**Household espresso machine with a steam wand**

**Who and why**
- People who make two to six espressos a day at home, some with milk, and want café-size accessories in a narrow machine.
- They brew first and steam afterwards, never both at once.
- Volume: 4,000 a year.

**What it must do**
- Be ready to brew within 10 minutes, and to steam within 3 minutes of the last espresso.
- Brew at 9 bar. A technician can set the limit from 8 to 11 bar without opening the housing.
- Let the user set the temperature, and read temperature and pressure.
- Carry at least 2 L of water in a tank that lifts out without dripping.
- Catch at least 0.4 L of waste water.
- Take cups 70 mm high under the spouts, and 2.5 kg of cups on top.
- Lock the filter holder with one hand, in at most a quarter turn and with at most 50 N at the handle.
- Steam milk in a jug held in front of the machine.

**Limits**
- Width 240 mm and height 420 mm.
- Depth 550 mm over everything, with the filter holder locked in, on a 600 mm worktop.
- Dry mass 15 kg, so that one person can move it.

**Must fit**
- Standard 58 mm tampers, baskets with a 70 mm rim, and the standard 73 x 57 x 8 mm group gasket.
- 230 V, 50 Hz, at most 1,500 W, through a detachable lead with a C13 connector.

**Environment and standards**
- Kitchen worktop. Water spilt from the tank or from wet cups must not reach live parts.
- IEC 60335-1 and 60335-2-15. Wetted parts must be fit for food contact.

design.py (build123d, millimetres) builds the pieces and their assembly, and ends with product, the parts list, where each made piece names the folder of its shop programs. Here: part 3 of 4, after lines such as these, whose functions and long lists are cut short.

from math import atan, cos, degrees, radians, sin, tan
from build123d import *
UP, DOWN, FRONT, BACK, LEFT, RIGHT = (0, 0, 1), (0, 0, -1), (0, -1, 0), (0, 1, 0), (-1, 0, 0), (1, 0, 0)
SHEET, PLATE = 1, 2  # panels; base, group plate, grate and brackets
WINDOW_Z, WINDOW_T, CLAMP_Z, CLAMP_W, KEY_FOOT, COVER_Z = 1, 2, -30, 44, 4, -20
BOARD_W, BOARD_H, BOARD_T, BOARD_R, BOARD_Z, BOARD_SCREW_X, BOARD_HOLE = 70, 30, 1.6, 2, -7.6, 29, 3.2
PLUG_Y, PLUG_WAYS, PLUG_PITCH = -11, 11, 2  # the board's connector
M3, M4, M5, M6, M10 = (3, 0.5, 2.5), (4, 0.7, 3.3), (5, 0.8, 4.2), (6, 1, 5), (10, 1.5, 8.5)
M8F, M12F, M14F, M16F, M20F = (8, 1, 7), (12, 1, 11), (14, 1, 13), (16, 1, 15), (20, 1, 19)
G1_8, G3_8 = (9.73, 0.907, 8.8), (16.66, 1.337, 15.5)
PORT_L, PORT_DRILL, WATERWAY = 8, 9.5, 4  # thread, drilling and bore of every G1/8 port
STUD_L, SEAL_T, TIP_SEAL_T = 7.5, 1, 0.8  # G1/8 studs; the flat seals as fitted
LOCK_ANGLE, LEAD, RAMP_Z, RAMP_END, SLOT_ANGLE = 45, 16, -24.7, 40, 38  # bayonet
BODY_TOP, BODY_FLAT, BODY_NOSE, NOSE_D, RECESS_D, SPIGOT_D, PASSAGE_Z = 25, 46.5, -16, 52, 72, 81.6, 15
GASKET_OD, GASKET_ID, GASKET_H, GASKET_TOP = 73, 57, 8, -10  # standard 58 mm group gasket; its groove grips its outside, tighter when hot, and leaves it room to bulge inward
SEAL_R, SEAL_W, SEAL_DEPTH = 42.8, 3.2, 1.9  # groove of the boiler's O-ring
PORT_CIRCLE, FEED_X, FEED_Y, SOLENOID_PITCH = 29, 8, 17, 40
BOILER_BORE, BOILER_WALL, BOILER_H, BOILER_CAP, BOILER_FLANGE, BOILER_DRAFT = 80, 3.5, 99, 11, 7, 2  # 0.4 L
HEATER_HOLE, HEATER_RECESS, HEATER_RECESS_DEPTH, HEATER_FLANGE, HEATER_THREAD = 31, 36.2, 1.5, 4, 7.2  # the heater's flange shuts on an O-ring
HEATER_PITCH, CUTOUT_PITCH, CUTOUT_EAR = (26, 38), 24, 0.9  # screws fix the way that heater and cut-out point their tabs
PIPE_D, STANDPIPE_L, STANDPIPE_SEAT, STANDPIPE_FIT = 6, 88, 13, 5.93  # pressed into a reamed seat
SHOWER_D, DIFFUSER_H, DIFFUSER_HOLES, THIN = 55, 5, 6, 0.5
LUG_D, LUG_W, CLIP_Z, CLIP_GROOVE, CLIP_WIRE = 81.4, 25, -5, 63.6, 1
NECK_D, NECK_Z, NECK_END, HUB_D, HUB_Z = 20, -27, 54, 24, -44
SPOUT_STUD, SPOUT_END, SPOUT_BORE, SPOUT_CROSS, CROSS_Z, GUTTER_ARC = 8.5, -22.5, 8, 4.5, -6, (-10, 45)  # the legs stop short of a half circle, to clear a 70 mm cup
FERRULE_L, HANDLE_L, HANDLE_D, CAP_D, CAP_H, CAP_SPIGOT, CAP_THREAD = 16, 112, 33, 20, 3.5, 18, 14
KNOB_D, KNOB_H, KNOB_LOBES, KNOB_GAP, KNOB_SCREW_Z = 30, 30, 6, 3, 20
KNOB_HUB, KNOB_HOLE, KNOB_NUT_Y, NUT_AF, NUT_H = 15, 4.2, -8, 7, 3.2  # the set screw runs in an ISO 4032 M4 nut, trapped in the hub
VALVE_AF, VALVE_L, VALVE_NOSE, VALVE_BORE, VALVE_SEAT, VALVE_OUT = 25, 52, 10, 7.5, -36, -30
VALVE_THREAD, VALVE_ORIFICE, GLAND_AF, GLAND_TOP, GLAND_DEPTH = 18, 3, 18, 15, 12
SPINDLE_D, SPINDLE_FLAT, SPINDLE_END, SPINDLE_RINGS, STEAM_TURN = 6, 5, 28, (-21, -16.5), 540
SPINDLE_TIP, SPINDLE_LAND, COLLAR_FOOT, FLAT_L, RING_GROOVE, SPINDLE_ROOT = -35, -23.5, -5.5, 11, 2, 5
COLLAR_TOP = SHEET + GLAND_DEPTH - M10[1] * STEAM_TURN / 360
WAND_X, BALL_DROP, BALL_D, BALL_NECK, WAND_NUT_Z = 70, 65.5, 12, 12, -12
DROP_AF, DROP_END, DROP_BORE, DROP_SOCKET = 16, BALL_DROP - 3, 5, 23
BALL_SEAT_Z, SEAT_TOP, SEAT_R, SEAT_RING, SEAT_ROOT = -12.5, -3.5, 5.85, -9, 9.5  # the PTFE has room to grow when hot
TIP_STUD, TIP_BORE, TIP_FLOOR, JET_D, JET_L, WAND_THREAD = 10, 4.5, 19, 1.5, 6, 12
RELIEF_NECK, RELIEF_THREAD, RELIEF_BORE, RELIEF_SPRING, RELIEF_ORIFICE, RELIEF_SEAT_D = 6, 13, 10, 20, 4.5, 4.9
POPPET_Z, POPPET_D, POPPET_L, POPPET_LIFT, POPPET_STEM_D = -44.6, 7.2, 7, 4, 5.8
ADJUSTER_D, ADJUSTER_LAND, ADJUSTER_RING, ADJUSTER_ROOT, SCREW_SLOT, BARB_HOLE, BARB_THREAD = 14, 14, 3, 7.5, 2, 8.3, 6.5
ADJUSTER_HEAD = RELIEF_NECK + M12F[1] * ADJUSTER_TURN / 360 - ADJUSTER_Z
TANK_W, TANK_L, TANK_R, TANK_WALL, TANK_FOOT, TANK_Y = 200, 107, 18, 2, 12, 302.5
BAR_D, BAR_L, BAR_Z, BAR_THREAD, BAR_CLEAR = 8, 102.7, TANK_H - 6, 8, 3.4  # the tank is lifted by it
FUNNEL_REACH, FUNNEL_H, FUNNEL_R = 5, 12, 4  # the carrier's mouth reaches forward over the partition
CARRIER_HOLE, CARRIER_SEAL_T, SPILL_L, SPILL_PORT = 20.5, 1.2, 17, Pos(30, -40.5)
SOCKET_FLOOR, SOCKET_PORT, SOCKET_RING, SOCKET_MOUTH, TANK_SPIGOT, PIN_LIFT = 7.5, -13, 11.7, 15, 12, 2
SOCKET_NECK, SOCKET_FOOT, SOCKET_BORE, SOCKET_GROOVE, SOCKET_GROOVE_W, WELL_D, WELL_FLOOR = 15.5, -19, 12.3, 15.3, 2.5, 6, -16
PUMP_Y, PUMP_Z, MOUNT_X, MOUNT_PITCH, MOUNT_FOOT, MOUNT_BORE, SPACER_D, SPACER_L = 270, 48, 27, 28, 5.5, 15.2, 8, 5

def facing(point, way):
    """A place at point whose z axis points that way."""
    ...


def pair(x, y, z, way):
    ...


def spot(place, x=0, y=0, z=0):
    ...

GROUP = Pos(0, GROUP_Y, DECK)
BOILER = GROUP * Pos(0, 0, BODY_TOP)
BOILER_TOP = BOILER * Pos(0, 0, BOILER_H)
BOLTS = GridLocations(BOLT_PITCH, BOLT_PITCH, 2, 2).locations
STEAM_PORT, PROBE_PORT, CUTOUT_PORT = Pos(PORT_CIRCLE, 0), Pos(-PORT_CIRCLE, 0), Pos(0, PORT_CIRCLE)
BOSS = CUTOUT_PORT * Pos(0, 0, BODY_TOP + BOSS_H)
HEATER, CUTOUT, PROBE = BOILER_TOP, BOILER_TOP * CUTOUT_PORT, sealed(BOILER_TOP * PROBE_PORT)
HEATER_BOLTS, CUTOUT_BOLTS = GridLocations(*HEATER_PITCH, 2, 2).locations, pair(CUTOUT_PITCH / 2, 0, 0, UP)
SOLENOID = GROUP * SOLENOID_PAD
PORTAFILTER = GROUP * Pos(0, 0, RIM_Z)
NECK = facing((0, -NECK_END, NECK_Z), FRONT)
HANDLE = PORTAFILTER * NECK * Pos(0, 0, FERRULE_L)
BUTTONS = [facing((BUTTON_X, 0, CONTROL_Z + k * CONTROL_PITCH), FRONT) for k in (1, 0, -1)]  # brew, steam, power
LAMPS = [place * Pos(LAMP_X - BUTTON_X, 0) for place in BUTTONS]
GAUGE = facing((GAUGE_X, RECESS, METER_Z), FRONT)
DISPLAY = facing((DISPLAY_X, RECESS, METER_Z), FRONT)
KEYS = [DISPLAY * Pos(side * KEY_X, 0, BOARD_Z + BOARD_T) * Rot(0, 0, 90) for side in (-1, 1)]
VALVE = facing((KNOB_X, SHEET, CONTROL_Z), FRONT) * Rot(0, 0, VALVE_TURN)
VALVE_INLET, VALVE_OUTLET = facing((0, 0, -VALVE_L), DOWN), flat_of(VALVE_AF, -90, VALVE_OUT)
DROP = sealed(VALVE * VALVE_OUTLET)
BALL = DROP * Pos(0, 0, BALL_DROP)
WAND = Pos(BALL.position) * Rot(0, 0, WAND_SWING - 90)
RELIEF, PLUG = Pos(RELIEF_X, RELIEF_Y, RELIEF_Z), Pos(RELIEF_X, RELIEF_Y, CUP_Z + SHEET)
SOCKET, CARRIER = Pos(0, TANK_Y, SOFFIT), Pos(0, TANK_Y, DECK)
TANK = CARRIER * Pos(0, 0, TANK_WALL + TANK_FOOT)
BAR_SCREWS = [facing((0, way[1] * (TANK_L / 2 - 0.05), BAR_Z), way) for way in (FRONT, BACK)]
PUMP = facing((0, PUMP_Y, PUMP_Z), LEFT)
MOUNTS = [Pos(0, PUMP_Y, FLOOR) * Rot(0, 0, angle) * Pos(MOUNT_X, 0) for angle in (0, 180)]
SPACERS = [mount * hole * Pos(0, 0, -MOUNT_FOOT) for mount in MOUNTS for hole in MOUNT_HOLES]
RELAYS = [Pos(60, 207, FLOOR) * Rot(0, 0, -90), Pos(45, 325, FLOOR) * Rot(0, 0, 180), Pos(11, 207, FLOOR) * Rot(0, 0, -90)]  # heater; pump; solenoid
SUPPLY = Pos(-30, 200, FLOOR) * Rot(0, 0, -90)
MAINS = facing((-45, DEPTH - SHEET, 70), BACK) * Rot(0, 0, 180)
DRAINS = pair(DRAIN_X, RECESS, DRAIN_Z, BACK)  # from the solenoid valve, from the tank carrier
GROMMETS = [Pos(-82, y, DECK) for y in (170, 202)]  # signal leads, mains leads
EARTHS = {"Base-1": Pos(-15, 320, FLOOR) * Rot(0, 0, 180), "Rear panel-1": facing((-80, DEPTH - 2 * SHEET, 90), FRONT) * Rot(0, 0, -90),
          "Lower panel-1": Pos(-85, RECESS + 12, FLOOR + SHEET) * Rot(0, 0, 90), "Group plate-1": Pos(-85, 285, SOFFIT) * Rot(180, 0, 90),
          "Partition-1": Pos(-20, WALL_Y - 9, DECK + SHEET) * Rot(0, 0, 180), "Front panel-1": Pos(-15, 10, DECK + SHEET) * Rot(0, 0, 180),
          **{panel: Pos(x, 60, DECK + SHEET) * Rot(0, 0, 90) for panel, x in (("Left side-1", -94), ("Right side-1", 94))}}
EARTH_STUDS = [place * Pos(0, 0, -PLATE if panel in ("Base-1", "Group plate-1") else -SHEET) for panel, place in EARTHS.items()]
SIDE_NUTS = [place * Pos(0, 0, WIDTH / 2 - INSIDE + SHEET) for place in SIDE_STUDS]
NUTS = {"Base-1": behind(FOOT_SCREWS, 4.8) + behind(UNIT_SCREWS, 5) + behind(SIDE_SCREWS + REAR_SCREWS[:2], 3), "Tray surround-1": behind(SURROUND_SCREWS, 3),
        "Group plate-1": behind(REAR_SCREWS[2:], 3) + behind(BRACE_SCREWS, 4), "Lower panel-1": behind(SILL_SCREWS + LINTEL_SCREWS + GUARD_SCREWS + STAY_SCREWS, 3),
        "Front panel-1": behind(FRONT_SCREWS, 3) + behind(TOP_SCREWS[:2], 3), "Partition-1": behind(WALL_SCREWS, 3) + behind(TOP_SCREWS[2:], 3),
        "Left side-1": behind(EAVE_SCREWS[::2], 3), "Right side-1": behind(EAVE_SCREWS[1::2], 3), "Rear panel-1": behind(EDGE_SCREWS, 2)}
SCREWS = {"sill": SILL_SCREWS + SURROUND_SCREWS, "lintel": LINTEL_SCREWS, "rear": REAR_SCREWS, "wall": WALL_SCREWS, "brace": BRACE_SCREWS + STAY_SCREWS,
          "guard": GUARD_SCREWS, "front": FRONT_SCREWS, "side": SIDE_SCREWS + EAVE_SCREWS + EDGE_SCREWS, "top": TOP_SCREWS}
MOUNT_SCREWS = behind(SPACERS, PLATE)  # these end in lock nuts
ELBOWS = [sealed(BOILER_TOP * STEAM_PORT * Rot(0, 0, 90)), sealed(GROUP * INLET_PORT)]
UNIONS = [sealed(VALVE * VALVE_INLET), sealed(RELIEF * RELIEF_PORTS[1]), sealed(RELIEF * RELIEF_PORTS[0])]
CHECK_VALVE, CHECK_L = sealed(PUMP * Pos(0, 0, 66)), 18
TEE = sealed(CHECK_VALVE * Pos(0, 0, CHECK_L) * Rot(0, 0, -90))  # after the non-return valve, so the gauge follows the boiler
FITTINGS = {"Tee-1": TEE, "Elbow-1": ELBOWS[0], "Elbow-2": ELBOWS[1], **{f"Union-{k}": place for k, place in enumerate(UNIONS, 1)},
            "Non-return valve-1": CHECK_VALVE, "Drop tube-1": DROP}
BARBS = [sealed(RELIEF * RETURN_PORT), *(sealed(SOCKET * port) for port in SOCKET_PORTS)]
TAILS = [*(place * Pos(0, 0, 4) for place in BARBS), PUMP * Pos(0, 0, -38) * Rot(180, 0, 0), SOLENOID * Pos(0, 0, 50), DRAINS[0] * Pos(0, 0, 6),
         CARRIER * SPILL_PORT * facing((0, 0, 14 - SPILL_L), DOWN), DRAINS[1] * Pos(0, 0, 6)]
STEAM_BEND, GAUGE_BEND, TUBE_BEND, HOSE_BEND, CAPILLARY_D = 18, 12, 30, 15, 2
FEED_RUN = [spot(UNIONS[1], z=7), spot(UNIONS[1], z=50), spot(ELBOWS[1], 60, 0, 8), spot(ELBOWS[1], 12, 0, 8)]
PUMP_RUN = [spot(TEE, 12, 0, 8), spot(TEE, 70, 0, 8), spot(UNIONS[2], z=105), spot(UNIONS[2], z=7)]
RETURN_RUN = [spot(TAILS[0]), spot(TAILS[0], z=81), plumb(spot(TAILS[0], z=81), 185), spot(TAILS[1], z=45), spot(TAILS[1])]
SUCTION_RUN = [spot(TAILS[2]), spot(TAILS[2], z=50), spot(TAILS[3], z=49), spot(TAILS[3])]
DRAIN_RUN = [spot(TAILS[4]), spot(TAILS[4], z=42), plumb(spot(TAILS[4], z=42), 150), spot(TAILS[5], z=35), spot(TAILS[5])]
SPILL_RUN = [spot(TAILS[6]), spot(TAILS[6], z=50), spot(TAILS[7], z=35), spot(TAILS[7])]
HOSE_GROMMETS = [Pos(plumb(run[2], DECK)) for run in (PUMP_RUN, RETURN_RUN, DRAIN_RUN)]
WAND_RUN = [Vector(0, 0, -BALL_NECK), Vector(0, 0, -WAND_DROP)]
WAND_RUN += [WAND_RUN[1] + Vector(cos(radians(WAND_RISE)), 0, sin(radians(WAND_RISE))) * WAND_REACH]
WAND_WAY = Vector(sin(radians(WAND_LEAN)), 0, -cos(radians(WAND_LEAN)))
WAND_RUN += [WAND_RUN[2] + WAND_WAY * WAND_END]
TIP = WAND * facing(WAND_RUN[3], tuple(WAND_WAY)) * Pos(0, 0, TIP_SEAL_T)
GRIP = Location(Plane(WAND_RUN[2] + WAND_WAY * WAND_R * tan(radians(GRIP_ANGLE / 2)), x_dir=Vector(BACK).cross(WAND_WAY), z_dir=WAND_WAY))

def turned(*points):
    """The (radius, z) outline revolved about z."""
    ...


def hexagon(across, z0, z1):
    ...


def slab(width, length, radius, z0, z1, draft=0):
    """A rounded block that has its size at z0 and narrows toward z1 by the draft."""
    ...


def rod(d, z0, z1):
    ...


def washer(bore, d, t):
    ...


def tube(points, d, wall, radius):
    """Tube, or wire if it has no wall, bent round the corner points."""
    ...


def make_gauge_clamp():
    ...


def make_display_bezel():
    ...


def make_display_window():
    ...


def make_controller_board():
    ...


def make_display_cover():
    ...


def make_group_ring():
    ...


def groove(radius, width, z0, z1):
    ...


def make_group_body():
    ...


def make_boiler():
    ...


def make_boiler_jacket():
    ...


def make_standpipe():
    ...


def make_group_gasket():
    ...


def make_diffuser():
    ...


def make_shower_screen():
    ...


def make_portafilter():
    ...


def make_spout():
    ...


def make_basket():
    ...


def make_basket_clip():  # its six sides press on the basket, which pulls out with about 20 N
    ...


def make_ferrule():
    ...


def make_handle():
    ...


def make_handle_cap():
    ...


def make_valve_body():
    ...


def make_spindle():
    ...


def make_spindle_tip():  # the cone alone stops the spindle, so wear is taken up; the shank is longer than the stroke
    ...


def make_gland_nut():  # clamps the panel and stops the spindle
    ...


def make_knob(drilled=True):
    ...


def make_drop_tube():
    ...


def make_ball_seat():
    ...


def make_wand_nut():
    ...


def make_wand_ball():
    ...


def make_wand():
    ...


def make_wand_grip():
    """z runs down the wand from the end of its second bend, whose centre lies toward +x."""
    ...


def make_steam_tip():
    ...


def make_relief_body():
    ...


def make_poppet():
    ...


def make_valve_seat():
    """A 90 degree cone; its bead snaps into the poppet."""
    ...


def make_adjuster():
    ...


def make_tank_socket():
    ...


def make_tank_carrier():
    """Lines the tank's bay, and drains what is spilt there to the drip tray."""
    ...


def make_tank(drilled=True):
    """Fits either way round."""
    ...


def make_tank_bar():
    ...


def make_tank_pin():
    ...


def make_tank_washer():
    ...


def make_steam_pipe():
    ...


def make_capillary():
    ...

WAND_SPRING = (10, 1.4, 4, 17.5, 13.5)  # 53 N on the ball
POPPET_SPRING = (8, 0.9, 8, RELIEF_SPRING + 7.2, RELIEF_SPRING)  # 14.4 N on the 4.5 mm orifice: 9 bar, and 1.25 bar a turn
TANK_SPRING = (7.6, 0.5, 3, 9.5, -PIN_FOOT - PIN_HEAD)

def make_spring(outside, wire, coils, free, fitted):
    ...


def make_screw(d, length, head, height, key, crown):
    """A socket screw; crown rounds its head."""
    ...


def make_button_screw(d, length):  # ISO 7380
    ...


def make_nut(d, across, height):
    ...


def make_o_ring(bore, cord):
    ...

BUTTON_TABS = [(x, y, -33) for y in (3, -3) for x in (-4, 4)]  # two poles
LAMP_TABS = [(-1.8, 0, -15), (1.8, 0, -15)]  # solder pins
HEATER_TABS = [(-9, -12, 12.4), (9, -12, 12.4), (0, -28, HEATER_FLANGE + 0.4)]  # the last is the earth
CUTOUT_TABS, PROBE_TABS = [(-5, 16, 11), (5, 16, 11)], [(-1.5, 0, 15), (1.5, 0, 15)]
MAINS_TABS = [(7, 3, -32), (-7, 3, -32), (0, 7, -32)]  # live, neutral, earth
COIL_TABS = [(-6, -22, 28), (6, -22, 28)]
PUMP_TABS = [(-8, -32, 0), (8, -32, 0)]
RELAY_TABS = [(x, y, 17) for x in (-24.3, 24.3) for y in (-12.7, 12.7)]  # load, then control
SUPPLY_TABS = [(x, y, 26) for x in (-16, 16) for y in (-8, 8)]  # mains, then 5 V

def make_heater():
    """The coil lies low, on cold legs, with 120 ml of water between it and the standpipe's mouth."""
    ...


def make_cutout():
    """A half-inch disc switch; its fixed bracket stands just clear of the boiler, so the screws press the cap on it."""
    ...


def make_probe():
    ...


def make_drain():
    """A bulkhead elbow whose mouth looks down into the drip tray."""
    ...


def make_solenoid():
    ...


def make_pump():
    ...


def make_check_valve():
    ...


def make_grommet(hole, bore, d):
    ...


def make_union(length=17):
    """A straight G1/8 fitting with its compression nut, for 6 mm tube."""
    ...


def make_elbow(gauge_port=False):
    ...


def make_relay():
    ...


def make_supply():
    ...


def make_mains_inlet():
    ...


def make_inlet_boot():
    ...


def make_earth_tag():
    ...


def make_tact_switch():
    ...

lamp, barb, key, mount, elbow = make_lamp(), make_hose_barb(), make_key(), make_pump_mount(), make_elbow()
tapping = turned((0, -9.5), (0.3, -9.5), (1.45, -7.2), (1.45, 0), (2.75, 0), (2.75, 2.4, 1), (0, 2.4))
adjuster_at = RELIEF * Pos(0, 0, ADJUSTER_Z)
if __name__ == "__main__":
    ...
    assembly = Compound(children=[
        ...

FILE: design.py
        GAUGE * turned((0, 1.2), (0.8, 1.2), (0.8, 1.8), (1.5, 1.8), (1.5, 2.5, 0.6), (0, 2.5)),  # Gauge hub-1
        GAUGE * rod(56, 3, 4),  # Gauge glass-1
        GAUGE * make_gauge_clamp(),  # Gauge clamp-1
        GAUGE * facing((0, 0, CLAMP_Z), DOWN) * make_nut(12, 17, 4),  # Gauge nut-1
        DISPLAY * make_display_bezel(),  # Display bezel-1
        DISPLAY * make_display_window(),  # Display window-1
        DISPLAY * Pos(0, 0, BOARD_Z) * make_controller_board(),  # Controller board-1
        DISPLAY * make_display_cover(),  # Display cover-1
        *[DISPLAY * place * tapping for place in pair(BOARD_SCREW_X, 0, BOARD_Z - 2, DOWN)],  # Display screw
        *[place * make_tact_switch() for place in KEYS],  # Key switch
        *[place * rod(3.5, 2.7, 7) for place in KEYS],  # Key stem
        *[place * key for place in KEYS],  # Key
        GROUP * make_group_ring(),  # Group ring-1
        GROUP * make_group_body(),  # Group body-1

        *[GROUP * bolt * facing((0, 0, -PLATE), DOWN) * make_button_screw(5, 12) for bolt in BOLTS],  # Group screw
        BOILER * make_boiler(),  # Boiler-1
        BOILER * Pos(0, 0, -SEAL_DEPTH / 2) * make_o_ring(83, 2.5),  # Boiler O-ring-1
        *[BOILER * bolt * Pos(0, 0, BOILER_FLANGE) * make_screw(5, 16, 8.5, 5, 4, 0.4) for bolt in BOLTS],  # Boiler screw
        BOILER * make_boiler_jacket(),  # Boiler jacket-1
        GROUP * BOSS * Pos(0, 0, -STANDPIPE_SEAT) * make_standpipe(),  # Standpipe-1
        HEATER * make_heater(),  # Heater-1
        HEATER * Pos(0, 0, -HEATER_RECESS_DEPTH / 2) * make_o_ring(32, 2),  # Heater seal-1
        *[HEATER * bolt * Pos(0, 0, HEATER_FLANGE) * make_button_screw(4, 10) for bolt in HEATER_BOLTS],  # Heater screw
        CUTOUT * make_cutout(),  # Cutout-1
        *[CUTOUT * bolt * Pos(0, 0, CUTOUT_EAR) * make_button_screw(3, 6) for bolt in CUTOUT_BOLTS],  # Cutout screw
        PROBE * make_probe(),  # Probe-1
        BOILER_TOP * PROBE_PORT * washer(6.2, 10, SEAL_T),  # Probe seal-1
        SOLENOID * make_solenoid(),  # Solenoid valve-1
        SOLENOID * (rod(10.4, 6, 35) & slab(8, 8, 1, 6, 35)),  # Solenoid plunger-1
        *[SOLENOID * Pos(x, 0, 0.575) * make_o_ring(4, 1.5) for x in (0, FEED_X)],  # Solenoid O-ring
        *[SOLENOID * place * make_screw(4, 16, 7, 4, 3, 0.3) for place in pair(SOLENOID_PITCH / 2, 0, 10, UP)],  # Solenoid screw
        GROUP * Pos(0, 0, GASKET_TOP) * make_group_gasket(),  # Group gasket-1
        GROUP * Pos(0, 0, BODY_NOSE) * make_diffuser(),  # Diffuser-1
        GROUP * Pos(0, 0, BODY_NOSE - DIFFUSER_H) * make_shower_screen(),  # Shower screen-1
        GROUP * facing((0, 0, BODY_NOSE - DIFFUSER_H - THIN), DOWN) * make_button_screw(5, 12),  # Screen screw-1
        PORTAFILTER * make_portafilter(),  # Portafilter-1
        PORTAFILTER * Pos(0, 0, HUB_Z) * make_spout(),  # Spout-1
        PORTAFILTER * make_basket(),  # Basket-1
        PORTAFILTER * Pos(0, 0, CLIP_Z) * make_basket_clip(),  # Basket clip-1
        PORTAFILTER * NECK * make_ferrule(),  # Ferrule-1
        PORTAFILTER * NECK * Pos(0, 0, 122) * rod(10, -135, 0),  # Handle rod-1
        HANDLE * make_handle(),  # Handle-1
        HANDLE * Pos(0, 0, HANDLE_L) * make_handle_cap(),  # Handle cap-1
        VALVE * make_valve_body(),  # Valve body-1
        VALVE * make_spindle(),  # Spindle-1
        VALVE * Pos(0, 0, SPINDLE_TIP) * make_spindle_tip(),  # Spindle tip-1
        *[VALVE * Pos(0, 0, z) * make_o_ring(SPINDLE_ROOT, 1.5) for z in SPINDLE_RINGS],  # Spindle O-ring
        VALVE * make_gland_nut(),  # Gland nut-1
        VALVE * Pos(0, 0, KNOB_GAP) * make_knob(),  # Knob-1
        VALVE * facing((0, SPINDLE_D / 2 - SPINDLE_FLAT - 10, KNOB_GAP + KNOB_SCREW_Z), FRONT) * (rod(4, -10, 0) - hexagon(2, -2, 0)),  # Knob screw-1
        VALVE * facing((0, KNOB_NUT_Y, KNOB_GAP + KNOB_SCREW_Z), BACK) * Rot(0, 0, 30) * make_nut(4, NUT_AF, NUT_H),  # Knob nut-1
        DROP * make_drop_tube(),  # Drop tube-1
        BALL * Pos(0, 0, BALL_SEAT_Z - WAND_SPRING[4]) * make_spring(*WAND_SPRING),  # Wand spring-1
        BALL * make_ball_seat(),  # Ball seat-1
        BALL * Pos(0, 0, SEAT_RING) * make_o_ring(SEAT_ROOT, 1.5),  # Wand O-ring-1
        BALL * make_wand_nut(),  # Wand nut-1
        WAND * make_wand_ball(),  # Wand ball-1
        WAND * make_wand(),  # Wand-1
        WAND * GRIP * make_wand_grip(),  # Wand grip-1
        TIP * make_steam_tip(),  # Steam tip-1
        TIP * Pos(0, 0, -TIP_SEAL_T - 0.1) * washer(8, 10, 1),  # Tip seal-1
        RELIEF * make_relief_body(),  # Relief body-1
        RELIEF * Pos(0, 0, SHEET) * make_nut(16, 19, 4),  # Relief nut-1
        RELIEF * Pos(0, 0, POPPET_Z) * make_valve_seat(),  # Valve seat-1
        RELIEF * Pos(0, 0, POPPET_Z) * make_poppet(),  # Poppet-1
        RELIEF * Pos(0, 0, POPPET_Z + POPPET_L) * make_spring(*POPPET_SPRING),  # Poppet spring-1
        adjuster_at * make_adjuster(),  # Adjuster-1
        adjuster_at * Pos(0, 0, ADJUSTER_RING) * make_o_ring(ADJUSTER_ROOT, 1.5),  # Adjuster O-ring-1
        SOCKET * make_tank_socket(),  # Tank socket-1
        CARRIER * make_tank_carrier(),  # Tank carrier-1
        CARRIER * Pos(0, 0, TANK_WALL) * washer(20, 24, CARRIER_SEAL_T),  # Carrier seal-1
        CARRIER * Pos(0, 0, TANK_WALL + CARRIER_SEAL_T) * make_nut(20, 24, 4),  # Socket nut-1
        SOCKET * Pos(0, 0, SOCKET_RING) * make_o_ring(TANK_SPIGOT, 2),  # Socket O-ring-1
        TANK * make_tank(),  # Tank-1
        TANK * facing((0, 0, BAR_Z), BACK) * make_tank_bar(),  # Tank bar-1
        *[TANK * place * make_button_screw(3, 8) for place in BAR_SCREWS],  # Bar screw
        TANK * make_tank_pin(),  # Tank pin-1
        TANK * Pos(0, 0, TANK_WALL + PIN_LIFT) * make_tank_washer(),  # Tank washer-1
        TANK * Pos(0, 0, -TANK_SPRING[4]) * make_spring(*TANK_SPRING),  # Tank spring-1
        PUMP * make_pump(),  # Pump-1
        *[place * mount for place in MOUNTS],  # Pump mount
        *[place * make_button_screw(4, 16) for place in MOUNT_SCREWS],  # Mount screw
        *[place * washer(4.3, SPACER_D, SPACER_L) for place in SPACERS],  # Mount spacer
        *[place * Pos(0, 0, SPACER_L) * washer(4.3, 12, 1) for place in SPACERS],  # Mount washer
        *[place * Pos(0, 0, SPACER_L + 1) * make_nut(4, 7, 5) for place in SPACERS],  # Mount nut
        TEE * make_elbow(gauge_port=True),  # Tee-1
        CHECK_VALVE * make_check_valve(),  # Non-return valve-1
        *[place * make_union() for place in UNIONS],  # Union
        *[place * elbow for place in ELBOWS],  # Elbow
        *[place * Pos(0, 0, -SEAL_T) * washer(10.2, 13.5, SEAL_T) for place in FITTINGS.values()],  # Port seal
        *[place * barb for place in BARBS],  # Hose barb
        *[place * Pos(0, 0, -SEAL_T) * washer(5.2, 7.5, SEAL_T) for place in BARBS],  # Barb seal
        *[place * make_drain() for place in DRAINS],  # Drain
        *[place * Pos(0, 0, SHEET) * make_nut(6, 10, 3) for place in DRAINS],  # Drain nut
        Pos() * make_steam_pipe(),  # Steam pipe-1
        Pos() * make_capillary(),  # Capillary-1
        Pos() * tube(PUMP_RUN, PIPE_D, 1, TUBE_BEND),  # Pump tube-1
        Pos() * tube(FEED_RUN, PIPE_D, 1, TUBE_BEND),  # Feed tube-1
        Pos() * tube(RETURN_RUN, 7, 1.5, HOSE_BEND),  # Return hose-1
        Pos() * tube(SUCTION_RUN, 7, 1.5, HOSE_BEND),  # Suction hose-1
        Pos() * tube(DRAIN_RUN, 7, 1.5, HOSE_BEND),  # Drain hose-1
        Pos() * tube(SPILL_RUN, 7, 1.5, HOSE_BEND),  # Spill hose-1
        *[place * groove(3.7, 0.6, 3, 9) for place in TAILS],  # Hose clip
        *[place * make_relay() for place in RELAYS],  # Relay
        SUPPLY * make_supply(),  # Power supply-1
        MAINS * make_mains_inlet(),  # Mains inlet-1
        MAINS * make_inlet_boot(),  # Inlet boot-1
        *[place * rod(4, 0, 8) for place in EARTH_STUDS],  # Earth stud
        *[place * make_earth_tag() for place in EARTHS.values()],  # Earth tag
        *[place * Pos(0, 0, 1.6) * washer(4.1, 7.6, 0.9) for place in EARTHS.values()],  # Earth washer
        *[place * Pos(0, 0, 2.5) * make_nut(4, 7, 3.2) for place in EARTHS.values()],  # Earth nut
        *[place * make_grommet(20, 15, 25) for place in GROMMETS],  # Grommet
        *[place * make_grommet(12, 8, 16) for place in HOSE_GROMMETS],  # Hose grommet
    ])

    def made(material, finish, **more):
        return {"material": material, "finish": finish, **more}

    def bought(name, material, finish, grams, *threads, **more):
        return {"bought": name, "material": material, "finish": finish, "grams": grams, **({"threads": list(threads)} if threads else {}), **more}

    def thread(male, size, z0, z1, place=Pos()):
        return {"male": male, "d": size[0], "pitch": size[1], "from": spot(place, z=z0), "to": spot(place, z=z1)}

    def copies(name, count, first=1):
        return [f"{name}-{k}" for k in range(first, first + count)]

    def copies_of(name, table, key):
        """The copies that stand at the places table[key]."""
        return copies(name, len(table[key]), 1 + sum(len(table[k]) for k in list(table)[:list(table).index(key)]))

    def axis_of(place):
        return place.z_axis.direction

    def put(names, way=None, travel=60, **more):
        return {"put": [names] if isinstance(names, str) else names, **({"from": way, "travel": travel} if way else {}), **more}

    def group(name, *steps):
        return {"group": name, "steps": list(steps)}

    def drive(key):
        """Steps that put in the panel screws of one joint, each along its axis."""
        screws = list(zip(copies_of("Panel screw", SCREWS, key), (tuple(axis_of(place)) for place in SCREWS[key])))
        return [put([name for name, w in screws if w == way], way, 10) for way in dict.fromkeys(w for _, w in screws)]

    def clinched(panel):
        """A sheet with its nuts and its earth point. In the works, nuts and studs are pressed in before bending and coating"""
        nuts = zip(copies_of("Clinch nut", NUTS, panel), NUTS[panel])
        steps = [put(panel), *[put(name, path=[axis_of(place) * 5, (-20 if place.position.X > 0 else 20, 0, 0)]) for name, place in nuts]]
        if panel in EARTHS:
            k, way = list(EARTHS).index(panel) + 1, axis_of(EARTHS[panel])
            steps += [put(f"Earth stud-{k}", -way, 10), *[put(f"Earth {name}-{k}", way, 10) for name in ("tag", "washer", "nut")]]
        return steps

    def fitted(name, travel=15, unit=None):
        """A G1/8 fitting, or the unit built on it, on its sealing ring."""
        return [put(f"Port seal-{list(FITTINGS).index(name) + 1}", axis_of(FITTINGS[name]), travel), put(unit or name, axis_of(FITTINGS[name]), travel)]

    def barbed(k):
        return [put(f"{name}-{k}", axis_of(BARBS[k - 1]), 15) for name in ("Barb seal", "Hose barb")]

    def lead(colour, start, end, *via, d=2.4):
        """A silicone lead from one (tab, way out) to another, through (point, direction) stops."""
        return {"d": d, "finish": f"{colour} rubber", "through": [["frame", *stop] for stop in (start, *via, (end[0], -end[1]))]}

    def duct(grommet, k, way):
        """The k-th lane through a grommet."""
        return [(spot(GROMMETS[grommet] * Rot(0, 0, 45 * k), 4.5, 0, z * way[2]), way) for z in (-12, 12)]

    def aisle(k, z, way):
        """The k-th lane along the left of the boiler."""
        return (Vector(-70 - 3 * k, 110, z), way)

    def terminals(place, points, way):
        return [(spot(place, *point), spot(place, *way) - spot(place)) for point in points]

    brew, steam, power = (terminals(place, BUTTON_TABS, DOWN) for place in BUTTONS)
    brew_lamp, steam_lamp, power_lamp = (terminals(place, LAMP_TABS, DOWN) for place in LAMPS)
    heater, cutout = terminals(HEATER, HEATER_TABS, FRONT), terminals(CUTOUT, CUTOUT_TABS, BACK)
    probe, mains = terminals(PROBE, PROBE_TABS, LEFT), terminals(MAINS, MAINS_TABS, DOWN)
    coil, pump = terminals(SOLENOID, COIL_TABS, FRONT), terminals(PUMP, PUMP_TABS, FRONT)

    relay, pump_relay, valve_relay = (terminals(place, RELAY_TABS, UP) for place in RELAYS)
    supply = terminals(SUPPLY, SUPPLY_TABS, UP)
    earth = {panel: terminals(place, [(14, 0, 2.1)], RIGHT)[0] for panel, place in EARTHS.items()}
    plug = terminals(DISPLAY, [((k - (PLUG_WAYS - 1) / 2) * PLUG_PITCH, PLUG_Y, BOARD_Z) for k in range(PLUG_WAYS)], DOWN)

    def boot(k):
        return (spot(MAINS, *MAINS_TABS[k][:2], -52), FRONT)

    def cover(pin):
        return (pin[0] + pin[1] * 20, -pin[1])

    cables = [  # no tab takes more than two leads; the insulated receptacles are left out
        # Fused inlet to the two poles of the power switch
        lead("brown", mains[0], power[0], boot(0), *duct(1, 0, UP), aisle(0, 264, FRONT)), lead("blue", mains[1], power[2], boot(1), *duct(1, 1, UP), aisle(1, 258, FRONT)),
        # Earth, from stud to stud and to the boiler
        lead("green", mains[2], earth["Base-1"], boot(2), ((-50, 305, 45), DOWN)), lead("green", earth["Base-1"], earth["Rear panel-1"], ((-75, 335, 40), UP)),
        lead("green", earth["Rear panel-1"], earth["Lower panel-1"], ((-92, 320, 28), FRONT), ((-92, 210, 28), FRONT)),
        lead("green", earth["Lower panel-1"], earth["Group plate-1"], ((-99, 195, 100), UP)),
        lead("green", earth["Group plate-1"], earth["Partition-1"], *duct(1, 2, UP), ((-70, 228, 240), RIGHT)),
        lead("green", earth["Partition-1"], heater[2], ((-75, 215, 260), UP), aisle(2, 350, FRONT), ((-30, 30, 358), RIGHT)),
        lead("green", heater[2], earth["Left side-1"], ((-88, 62, 320), DOWN)), lead("green", earth["Left side-1"], earth["Front panel-1"], ((-75, 45, 238), FRONT)),
        lead("green", earth["Front panel-1"], earth["Right side-1"], ((-20, 10, 240), RIGHT), ((50, 10, 240), RIGHT), ((90, 50, 250), BACK)),
        # Heater: switch, relay, cutout, element, switch
        lead("brown", power[1], relay[0], aisle(3, 264, BACK), *duct(1, 3, DOWN), ((-20, 240, 120), RIGHT)),
        lead("brown", relay[1], cutout[0], ((-20, 244, 130), LEFT), *duct(1, 4, UP), ((-40, 130, 355), RIGHT)),
        lead("brown", cutout[1], heater[1], ((18, 80, 364), FRONT)), lead("blue", heater[0], power[3], ((-76, 50, 320), DOWN)),
        # Power supply; second relay to pump, third to solenoid
        lead("brown", relay[0], valve_relay[1], ((35.5, 231.3, 45), LEFT)), lead("brown", valve_relay[1], supply[0], ((-7, 224, 56), LEFT)), lead("blue", supply[1], pump[1]), lead("brown", supply[0], pump_relay[0], ((20, 270, 85), BACK)),
        lead("black", pump_relay[1], pump[0], ((10, 285, 92), FRONT)), lead("black", coil[0], valve_relay[0], ((-45, 175, 275), LEFT), *duct(1, 6, DOWN)),
        lead("blue", heater[0], coil[1], ((-60, 40, 362), BACK), aisle(6, 340, BACK), ((-20, 135, 292), RIGHT)), lead("blue", coil[1], pump[1], ((-45, 182, 268), LEFT), *duct(1, 5, DOWN)),
        # The brew and steam switches and all lamps carry 5 V only; the brew switch works the second relay, and the third unless the board holds it off
        lead("red", supply[2], brew[0], *duct(0, 6, UP), aisle(5, 322, FRONT), d=1.4), lead("black", pump_relay[3], supply[3], ((-5, 270, 80), FRONT), d=1.4),
        lead("red", brew[1], pump_relay[2], aisle(6, 326, BACK), *duct(0, 7, DOWN), ((-15, 270, 100), BACK), d=1.4),
        lead("red", pump_relay[2], valve_relay[2], ((-10, 270, 90), FRONT), d=1.4),
        *[lead("red", *ends, d=1.4) for ends in ((brew[0], steam[0]), (steam[0], power_lamp[0]), (brew[1], brew_lamp[0]), (steam[1], steam_lamp[0]))],
        *[lead("black", *ends, d=1.4) for ends in ((brew_lamp[1], brew[3]), (steam_lamp[1], steam[3]), (power_lamp[1], steam_lamp[1]))],
        # Low voltage, to the board's connector
        *[lead(colour, tab, pin, ((15, y, 48), RIGHT), cover(pin), d=1.4) for colour, tab, pin, y in zip(("red", "black"), supply[2:], plug, (190, 186))],
        *[lead(colour, tab, pin, cover(pin), d=1.4) for colour, tab, pin in zip(("black", "red", "black"), valve_relay[3:] + relay[2:], plug[2:])],
        *[lead("white", tab, pin, aisle(k, 290 + 4 * k, BACK), *duct(0, k, DOWN), ((0, 180, 160 + 2 * k), RIGHT), cover(pin), d=1.4)
          for k, (tab, pin) in enumerate(zip(steam[2:] + brew[2:] + probe, plug[5:]))],
    ]

    black, polished = made("steel DC01", "#1b2026 paint"), made("stainless steel 304", "polished stainless steel")
    brass, stainless = ("brass CW617N", "brass"), ("stainless steel 303", "stainless steel")
    spring = made("stainless steel 304", "stainless steel")
    gauge_unit, switch_unit = "panel pressure gauge 60, 0 to 16 bar, capillary port", "latching push switch 16 mm, two poles, 250 V 16 A, front sealed to IP65"
    solenoid_unit, foot_unit = "three-way solenoid valve 230 V 9 W, 16 bar, flange mounted", "rubber foot 20 x 10, screw hole M4, 9 kg"
    key_unit, pipe_thread = "tactile switch 6 x 6 x 7, surface mount, 1.6 N", thread(True, G1_8, 0, -STUD_L)
    pieces = {
        **{name: black for name in ("Lower panel", "Front panel", "Rear panel", "Partition", "Tray surround", "Splash guard")},
        **{name: {**black, "material": "aluminium 5754"} for name in ("Left side", "Right side")},
        **{name: polished for name in ("Base", "Group plate", "Brace", "Cup tray", "Tank lid", "Drip tray", "Grate", "Nameplate", "Gauge clamp", "Basket", "Shower screen")},
        "Display bezel": made("ABS", "chrome"),
        "Display window": made("acrylic", "#1d2c3a plastic"),  # smoked
        "Display cover": made("PC-ABS V0", "black plastic"),
        "Key": made("ABS", "light grey plastic"),
        "Controller board": made("FR4", "green plastic"),
        "Group ring": made("brass CW617N", "chrome"),
        "Group body": made("brass CW617N", "brass"),
        "Boiler": made("brass CW617N", "brass"),
        "Boiler jacket": made("silicone", "grey rubber"),  # silicone sponge
        "Standpipe": made("copper", "copper"),
        "Group gasket": made("silicone", "black rubber"),  # 50 Shore A: a tenth of squeeze takes about 40 N at the handle
        "Diffuser": made(*brass),
        "Portafilter": made("brass CC754S", "chrome", threads=[thread(False, G3_8, HUB_Z, HUB_Z + 9)]),
        "Spout": made("brass CW617N", "chrome", threads=[thread(True, G3_8, 2, SPOUT_STUD)]),
        "Basket clip": made("stainless spring steel 301", "stainless steel", flexible=True),
        "Ferrule": made("brass C360", "chrome"),
        "Handle": made("bakelite", "black plastic"),
        "Handle cap": made("brass C360", "chrome"),
        "Valve body": made(*brass, threads=[thread(True, M14F, 1.5, VALVE_NOSE), thread(False, M10, VALVE_NOSE, VALVE_NOSE - VALVE_THREAD), thread(False, G1_8, 0, -PORT_L, VALVE_OUTLET)]),
        "Spindle": made(*stainless, threads=[thread(True, M10, COLLAR_FOOT, COLLAR_TOP)]),
        "Spindle tip": made("PPSU", "beige plastic"),
        "Valve seat": made("rubber EPDM", "black rubber"),
        "Gland nut": made(*brass, threads=[thread(False, M14F, SHEET, 11.5)]),
        "Knob": made("bakelite", "black plastic"),
        "Drop tube": made(*brass, threads=[thread(True, G1_8, -1.4, -STUD_L), thread(True, M16F, BALL_DROP - 10.5, DROP_END)]),
        "Ball seat": made("PTFE", "white plastic"),
        "Wand nut": made("brass CW617N", "chrome", threads=[thread(False, M16F, WAND_NUT_Z, -2)]),
        "Wand ball": made(*stainless),
        "Wand": {**polished, "threads": [thread(False, M8F, 0, -WAND_THREAD, facing(WAND_RUN[3], tuple(WAND_WAY)))]},
        "Wand grip": made("silicone", "black rubber"),
        "Steam tip": made("stainless steel 303", "polished stainless steel", threads=[thread(True, M8F, -1.5, -TIP_STUD)]),
        "Relief body": made(*brass, threads=[thread(False, M12F, RELIEF_NECK, -7), thread(True, M16F, 1.5, RELIEF_NECK)]),
        "Poppet": made(*brass),
        "Adjuster": made(*brass, threads=[thread(True, M12F, ADJUSTER_LAND, ADJUSTER_HEAD - 1.5)]),
        "Tank socket": made(*brass, threads=[thread(True, M20F, 1.5, SOCKET_NECK)]),
        "Tank carrier": made("PP V0", "black plastic"),
        "Tank": made("PP", "white plastic"),
        "Tank bar": made(*stainless),
        "Tank pin": made("acetal (POM)", "white plastic"),
        "Tank washer": made("silicone", "red rubber"),
        "Pump mount": made("rubber NR", "black rubber"),
        "Steam pipe": made("copper", "copper"),
        "Capillary": made("copper", "copper", flexible=True),  # annealed: it is eased into place and does not spring back
        "Wand spring": spring, "Poppet spring": spring, "Tank spring": spring,
    }
    pieces = {name: {"folder": name.lower().replace(" ", "_"), **entry} for name, entry in pieces.items()}
    pieces |= {name: {"bought": size, "material": "stainless steel 304", "finish": "stainless steel"} for name, size in {
        "Panel screw": "ISO7380 M4x6", "Base screw": "ISO7380 M4x8", "Mount screw": "ISO7380 M4x16", "Group screw": "ISO7380 M5x12", "Screen screw": "ISO7380 M5x12", "Boiler screw": "ISO4762 M5x16",
        "Solenoid screw": "ISO4762 M4x16", "Knob screw": "ISO4026 M4x10", "Display screw": "TAPPING 2.9x9.5", "Mount nut": "ISO10511 M4", "Side nut": "ISO10511 M4",
        "Heater screw": "ISO7380 M4x10", "Cutout screw": "ISO7380 M3x6",
        "Bar screw": "ISO7380 M3x8", "Earth nut": "ISO4032 M4", "Knob nut": "ISO4032 M4", "Drain nut": "ISO4035 M6", "Rivet": "RIVET 2x2", "Handle rod": "ROD M10x135"}.items()}
    pieces |= {name: {"bought": size, "material": "stainless steel 420", "finish": "stainless steel"}  # hardened, to clinch in stainless sheet
               for name, size in {"Clinch nut": "CLINCH M4", "Earth stud": "STUD M4x8"}.items()}
    pieces["Side stud"] = pieces["Earth stud"] | {"finish": black["finish"]}  # its flush head is coated with the panel
    pieces |= {f"{name} seal": bought(f"flat sealing ring DIN 7603 {size}, copper, for {fits}", "copper, annealed", "copper", grams) for name, size, fits, grams in (
        ("Port", "10 x 13.5 x 1", "M10", 0.55), ("Probe", "6 x 10 x 1", "M6", 0.43), ("Barb", "5 x 7.5 x 1", "M5", 0.2),
        ("Tray", "4 x 8 x 1", "M4", 0.32))}
    pieces |= {f"{name} O-ring": {"bought": f"ORING {size}", "material": "rubber EPDM"} for name, size in {
        "Boiler": "83x2.5", "Solenoid": "4x1.5", "Spindle": "5x1.5", "Wand": "9.5x1.5", "Adjuster": "7.5x1.5", "Socket": "12x2"}.items()}
    pieces |= {
        "Foot": bought(foot_unit, "rubber", "black rubber", 2.8),
        "Foot washer": bought(foot_unit, "zinc steel", "zinc steel", 0.6),
        "Switch body": bought(switch_unit, "stainless steel 304", "chrome", 16, thread(True, M16F, 0, -15)),
        "Switch button": bought(switch_unit, "stainless steel 304", "stainless steel", 2.5),
        "Switch nut": bought("thin panel nut M16x1, hexagon 19, 2.5 thick, brass", "brass", "nickel", 2.6, thread(False, M16F, 0, 2.5)),
        "Orange lamp": bought("snap-in LED indicator lamp 7 mm, 5 V, orange", "PC", "#e8541e plastic", 1),
        "Green lamp": bought("snap-in LED indicator lamp 7 mm, 5 V, green", "PC", "#1a9aa0 plastic", 1),
        "Gauge case": bought(gauge_unit, "brass", "black paint", 85, thread(True, M12F, -26, -36)),
        "Gauge bezel": bought(gauge_unit, "stainless steel 304", "chrome", 12),
        "Gauge dial": bought(gauge_unit, "aluminium", "#a4c8e8 paint", 3),
        "Gauge pointer": bought(gauge_unit, "aluminium", "#22384a paint", 0.3),
        "Gauge hub": bought(gauge_unit, "brass", "nickel", 0.04),
        "Gauge glass": bought(gauge_unit, "glass", "clear", 6),
        "Gauge nut": bought("thin panel nut M12x1, hexagon 17, 4 thick, brass", "brass", "nickel", 5, thread(False, M12F, 0, 4)),
        "Relief nut": bought("thin panel nut M16x1, hexagon 19, 4 thick, brass", "brass", "nickel", 3.8, thread(False, M16F, 0, 4)),
        "Socket nut": bought("thin panel nut M20x1, hexagon 24, 4 thick, brass", "brass", "nickel", 6.2, thread(False, M20F, 0, 4)),
        "Key switch": bought(key_unit, "PA6", "black plastic", 0.25),
        "Key stem": bought(key_unit, "acetal (POM)", "grey plastic", 0.06),
        "Heater": bought("flanged coil heating element 230 V 1240 W, water, four screw holes, 35 mm cold legs", "stainless steel 316", "stainless steel", 190),
        "Heater seal": {"bought": "ORING 32x2", "material": "rubber EPDM"},  # peroxide cured: good to 150 C in steam
        "Cutout": bought("thermal cut-out, bimetal thermostat 165 C, hand reset, 250 V 16 A, fixed bracket with two screw holes", "ceramic", "white ceramic", 9),
        "Probe": bought("NTC temperature sensor 50 k, M6", "stainless steel 316", "stainless steel", 8, thread(True, M6, 0, -9)),
        "Solenoid valve": bought(solenoid_unit, "brass", "black plastic", 170),
        "Solenoid plunger": bought(solenoid_unit, "stainless steel 430", "stainless steel", 13),
        "Pump": bought("vibration pump 230 V 48 W, 15 bar, with diode and thermal protector", "PA6-GF30", "red plastic", 430, thread(False, G1_8, 66, 58)),
        "Tee": bought("swivel compression tee G1/8, 6 mm tube and 2 mm capillary", "brass", "brass", 30, pipe_thread),
        "Non-return valve": bought("non-return valve G1/8, male and female", "brass", "brass", 22, pipe_thread, thread(False, G1_8, CHECK_L, CHECK_L - PORT_L)),
        "Union": bought("compression fitting G1/8, 6 mm tube, straight", "brass", "brass", 16, pipe_thread),
        "Elbow": bought("swivel compression elbow G1/8, 6 mm tube", "brass", "brass", 25, pipe_thread),
        "Hose barb": bought("hose barb fitting M5, hose 4 mm, straight, brass", "brass", "brass", 3.4, thread(True, M5, -0.8, -4.5)),
        "Drain": bought("bulkhead elbow hose connector M6, hose 4 mm, brass", "brass", "brass", 9, thread(True, M6, 0, 6)),
        "Tip seal": bought("flat gasket 8 x 10 x 1, silicone", "silicone", "light grey rubber", 0.03),
        "Carrier seal": bought("flat gasket 20 x 24 x 1.5, EPDM", "rubber EPDM", "black rubber", 0.25),
        "Tray plug": bought("flanged blanking plug for a 16 mm hole, silicone", "silicone", "grey rubber", 1.2),
        "Mount spacer": bought("round spacer M4 x 5, bore 4.3, outside 8, stainless steel", "stainless steel 304", "stainless steel", 1.4),
        "Mount washer": bought("large or penny washer ISO7093 M4, 12 x 1, zinc steel", "mild steel", "zinc steel", 0.77),
        "Earth washer": bought("spring lock washer M4, DIN 127 B, 4.1 x 7.6 x 0.9", "zinc steel", "zinc steel", 0.19),
        **{f"{name} tube": bought("PTFE pressure tube 4 x 6, 25 bar", "PTFE", "white plastic", 8, flexible=True) for name in ("Pump", "Feed")},
        **{f"{name} hose": bought("silicone hose 4 x 7", "silicone", "white rubber", 9, flexible=True) for name in ("Return", "Suction", "Drain", "Spill")},
        "Hose clip": bought("spring hose clip 7 mm", "stainless spring steel 301", "stainless steel", 0.6, flexible=True),
        "Relay": bought("solid state relay 25 A, 24 to 380 V AC, loads from 20 mA, control 3 to 32 V DC", "white plastic, potted", "white plastic", 103),
        "Power supply": bought("potted power supply 230 V to 5 V 3 W, fused", "PBT-GF30 V0", "black plastic", 45),
        "Mains inlet": bought("IEC appliance inlet C14, 10 A, with fuse, snap-in, 1 mm panel", "PA6", "black plastic", 17),  # fuse 5 x 20, T 8 A
        "Inlet boot": bought("insulating boot 27 x 32, rubber", "rubber", "black rubber", 7),
        "Earth tag": bought("bare ring terminal 2.5 mm2, M4", "copper, tinned", "tin", 1.2),
        "Grommet": bought("rubber grommet for a 20 mm hole, 20 x 15, 2 mm panel", "rubber", "black rubber", 2, flexible=True),
        "Hose grommet": bought("rubber grommet for a 12 mm hole, 12 x 8, 2 mm panel", "rubber", "black rubber", 0.8, flexible=True),
    }

    tilt = axis_of(BALL)
    order = [
        *clinched("Base-1"), *[put([f"Foot-{k}", f"Foot washer-{k}"], DOWN, 15) for k in range(1, 5)], put(copies("Base screw", 4), DOWN, 15),
        put([*copies("Relay", 3), "Power supply-1"], UP), put(copies("Base screw", 8, 5), UP, 30),  # the relays lie on thermal paste
        group("pump", put("Pump-1"), put("Pump mount-1", RIGHT), put("Pump mount-2", LEFT), *fitted("Non-return valve-1"), *fitted("Tee-1")),
        put("@pump", UP), put(copies("Mount spacer", 4), UP, 10), put(copies("Mount screw", 4), DOWN, 20), put(copies("Mount washer", 4), UP, 10), put(copies("Mount nut", 4), UP, 10),
        group("lower panel", *clinched("Lower panel-1"), put(copies("Drain", 2), FRONT), put(copies("Drain nut", 2), BACK),
              put(["Gauge case-1", "Gauge bezel-1", "Gauge dial-1", "Gauge pointer-1", "Gauge hub-1", "Gauge glass-1"], FRONT), put("Gauge clamp-1", BACK), put("Gauge nut-1", BACK),
              put("Display bezel-1", FRONT), put("Display window-1", FRONT),
              group("board", put("Controller board-1"), *[put([f"Key switch-{k}", f"Key stem-{k}"], FRONT) for k in (1, 2)], put(copies("Key", 2), FRONT)),
              put("@board", BACK), put("Display cover-1", BACK), put(copies("Display screw", 2), BACK)),
        group("surround", *clinched("Tray surround-1")), put("@surround", UP), put("@lower panel", UP, 220), *drive("sill"),
        put("Splash guard-1", path=[[0, -4, 0], [0, 0, 8], [0, -150, 0]]), *drive("guard"),
        put("Capillary-1", in_place="threaded"),
        group("plate", *clinched("Group plate-1"), put(copies("Grommet", 2) + copies("Hose grommet", 3), UP),
              group("socket", put("Tank socket-1"), put("Socket O-ring-1", UP), *barbed(2), *barbed(3)),
              put("@socket", DOWN), put("Tank carrier-1", UP), put("Carrier seal-1", UP, 160), put("Socket nut-1", UP, 160)),
        put("@plate", UP), *drive("lintel"), put("Brace-1", FRONT, 140), *drive("brace"),
        group("boiler", put("Group body-1"), put("Standpipe-1", UP), put("Boiler O-ring-1", UP), put("Boiler-1", UP, 100), put(copies("Boiler screw", 4), UP, 110),
              put(["Heater seal-1", "Probe seal-1"], UP), put("Heater-1", UP, 100), put(copies("Heater screw", 4), UP, 20),
              put("Cutout-1", UP), put(copies("Cutout screw", 2), UP, 20), put("Probe-1", UP),
              put("Boiler jacket-1", UP, 120), *fitted("Elbow-1"), *fitted("Elbow-2"),
              put(copies("Solenoid O-ring", 2), BACK), put(["Solenoid valve-1", "Solenoid plunger-1"], BACK), put(copies("Solenoid screw", 2), BACK)),
        put("Group ring-1", UP), put("@boiler", UP), put(copies("Group screw", 4), path=[(0, 0, -45), (0, -120, 0)]),
        put("Group gasket-1", DOWN, 30), put("Diffuser-1", DOWN, 30), put("Shower screen-1", DOWN, 30), put("Screen screw-1", DOWN, 30),
        group("front", *clinched("Front panel-1"), put("Nameplate-1", FRONT), put(copies("Rivet", 2), FRONT),
              *[put([f"Switch body-{k}", f"Switch button-{k}"], FRONT) for k in (1, 2, 3)], put(copies("Switch nut", 3), BACK), put([*copies("Orange lamp", 2), "Green lamp-1"], FRONT),
              group("spindle", put("Spindle-1"), put("Spindle tip-1", BACK), put(copies("Spindle O-ring", 2), BACK)),
              put("Valve body-1", BACK), *fitted("Union-1"), put("@spindle", FRONT), put("Gland nut-1", FRONT),
              group("knob", put("Knob-1"), put("Knob nut-1", BACK, 30), put("Knob screw-1", tilt, 15)), put("@knob", FRONT)),
        put("@front", FRONT, 130), *drive("front"),
        group("drop tube", put("Drop tube-1"), put("Wand spring-1", tilt),  # filled mouth up; the seat's O-ring keeps the spring in
              group("seat", put("Ball seat-1"), put("Wand O-ring-1", tilt)), put("@seat", tilt)),
        *fitted("Drop tube-1", 90, "@drop tube"),
        group("wand", put("Wand ball-1"), put("Wand nut-1", DOWN, 40), put("Wand-1", DOWN, 15), put("Wand grip-1", along="Wand-1"),
              put("Tip seal-1", axis_of(TIP), 5), put("Steam tip-1", axis_of(TIP), 15)),
        put("@wand", tilt, 25), put("Steam pipe-1", path=[[0, 20, 0], [0, 0, 100]]),
        group("poppet", put("Poppet-1"), put("Valve seat-1", DOWN)), group("adjuster", put("Adjuster-1"), put("Adjuster O-ring-1", DOWN)),
        group("partition", *clinched("Partition-1"), put("Relief body-1", path=[[0, 0, -10], [0, -60, 0]]), put("Relief nut-1", UP), *fitted("Union-3"),
              *fitted("Union-2"), *barbed(1), put("@poppet", UP), put("Poppet spring-1", UP), put("@adjuster", UP)),
        put("@partition", path=[(0, 0, 3), (0, -FUNNEL_REACH - 1, 0), (0, 0, 170)]), *drive("wall"),
        *[put(f"{name}-1", in_place="threaded") for name in ("Pump tube", "Feed tube", "Return hose", "Suction hose", "Drain hose", "Spill hose")],
        put(copies("Hose clip", 8), in_place="opened"),
        group("rear", *clinched("Rear panel-1"), put("Mains inlet-1", BACK), put("Inlet boot-1", FRONT)), put("@rear", BACK), *drive("rear"),
        group("left", *clinched("Left side-1"), put(["Side stud-1", "Side stud-3"], LEFT, 10)), put("@left", LEFT),
        group("right", *clinched("Right side-1"), put(["Side stud-2", "Side stud-4"], RIGHT, 10)), put("@right", RIGHT),
        *drive("side"), *[put(f"Side nut-{k}", path=[axis_of(place) * 27, (0, 0, 40)]) for k, place in enumerate(SIDE_NUTS, 1)],
        put("Cup tray-1", UP), put(copies("Tray seal", 4), UP, 15), *drive("top"), put("Tray plug-1", UP),
        group("tank", put("Tank-1"), put("Tank spring-1", DOWN), put("Tank pin-1", DOWN), put("Tank washer-1", UP, 170),
              put("Tank bar-1", UP), put("Bar screw-1", FRONT, 15), put("Bar screw-2", BACK, 15)),
        put("@tank", UP, 190), put("Tank lid-1", UP),
        group("tray", put("Drip tray-1"), put("Grate-1", UP)), put("@tray", FRONT, 140),
        group("portafilter", put("Portafilter-1"), put("Spout-1", DOWN), put("Handle rod-1", FRONT), put("Ferrule-1", FRONT, 130), put("Handle-1", FRONT, 130),
              put("Handle cap-1", FRONT), put("Basket clip-1", in_place="opened"), put("Basket-1", UP)),
        put("@portafilter", DOWN, 25, turn={"at": spot(GROUP), "axis": UP, "angle": -LOCK_ANGLE}),
    ]

    def slide(name, on, place, way, travel, **more):
        return {"name": name, "type": "slide", "on": on, "moves": name, "at": spot(place), "axis": way, "range": [0, travel], **more}

    def screwed(name, place, pitch, turn, **more):
        return {"name": name, "type": "screw", "on": "frame", "moves": name, "at": spot(place), "axis": axis_of(place), "pitch": pitch, "range": turn, **more}

    switches = ("brew", "steam", "power")
    product = {
        "name": "Single boiler espresso machine",
        "yearly": 4000,
        "pieces": pieces,

        "bodies": {
            "frame": ["Base-1"],
            "portafilter": [f"{name}-1" for name in ("Portafilter", "Spout", "Basket", "Basket clip", "Ferrule", "Handle rod", "Handle", "Handle cap")],
            "knob": ["Spindle-1", "Spindle tip-1", *copies("Spindle O-ring", 2), "Knob-1", "Knob screw-1", "Knob nut-1"],
            "wand": ["Wand ball-1", "Wand-1", "Wand grip-1", "Tip seal-1", "Steam tip-1"], "ball seat": ["Ball seat-1", "Wand O-ring-1"],
            "tray": ["Drip tray-1", "Grate-1"], "lid": ["Tank lid-1"], "plug": ["Tray plug-1"],
            "tank": ["Tank-1", "Tank bar-1", *copies("Bar screw", 2), "Tank spring-1"], "foot valve": ["Tank pin-1", "Tank washer-1"],
            "poppet": ["Poppet-1", "Valve seat-1"], "adjuster": ["Adjuster-1", "Adjuster O-ring-1"], "brew valve": ["Solenoid plunger-1"], "pointer": ["Gauge pointer-1", "Gauge hub-1"],
            **{f"{name} button": [f"Switch button-{k}"] for k, name in enumerate(switches, 1)},
            **{f"{name} key": [f"Key stem-{k}", f"Key-{k}"] for k, name in enumerate(("minus", "plus"), 1)},
        },

        "joins": [
            *[[nut, panel, "press"] for panel in NUTS for nut in copies_of("Clinch nut", NUTS, panel)],
            *[[f"Earth stud-{k}", panel, "press"] for k, panel in enumerate(EARTHS, 1)], ["Inlet boot-1", "Mains inlet-1", "press"],
            *[[name, panel, "press"] for name, panel in zip(copies("Side stud", 4), ("Left side-1", "Right side-1") * 2)],
            *[[lamp, "Front panel-1", "snap"] for lamp in (*copies("Orange lamp", 2), "Green lamp-1")], ["Mains inlet-1", "Rear panel-1", "snap"],
            ["Gauge bezel-1", "Gauge case-1", "crimp"], ["Gauge hub-1", "Gauge pointer-1", "press"],
            ["Display window-1", "Display bezel-1", "glue"], *[[f"Key switch-{k}", "Controller board-1", "solder"] for k in (1, 2)],
            ["Grate-1", "Drip tray-1", "rests"],
            ["Standpipe-1", "Group body-1", "press"], ["Spindle tip-1", "Spindle-1", "press"],
            ["Wand ball-1", "Wand-1", "solder"],  # silver brazed, with local heat
            ["Handle rod-1", "Portafilter-1", "glue"], ["Handle cap-1", "Handle rod-1", "glue"], ["Spout-1", "Portafilter-1", "glue"],  # thread lock
            ["Gland nut-1", "Valve body-1", "glue"], ["Knob screw-1", "Knob nut-1", "glue"], ["Socket nut-1", "Tank socket-1", "glue"],
            ["Boiler jacket-1", "Boiler-1", "press"], ["Group gasket-1", "Group body-1", "press"], ["Wand grip-1", "Wand-1", "press"],
            ["Valve seat-1", "Poppet-1", "snap"], ["Tank washer-1", "Tank pin-1", "snap"],
            ["Basket clip-1", "Basket-1", "clamp"], *[[mount, "Pump-1", "press"] for mount in copies("Pump mount", 2)],
            *[[f"{pipe}-1", end, "crimp"] for pipe, *ends in (("Steam pipe", "Elbow-1", "Union-1"), ("Feed tube", "Elbow-2", "Union-2"),  # olives under compression nuts
                                                              ("Pump tube", "Tee-1", "Union-3"), ("Capillary", "Tee-1", "Gauge case-1")) for end in ends],
            *[join for k, (hose, end) in enumerate((("Return", "Hose barb-1"), ("Return", "Hose barb-2"), ("Suction", "Hose barb-3"), ("Suction", "Pump-1"),
                                                    ("Drain", "Solenoid valve-1"), ("Drain", "Drain-1"), ("Spill", "Tank carrier-1"), ("Spill", "Drain-2")), 1)
              for join in ([f"{hose} hose-1", end, "press"], [f"Hose clip-{k}", f"{hose} hose-1", "clamp"])],
        ],
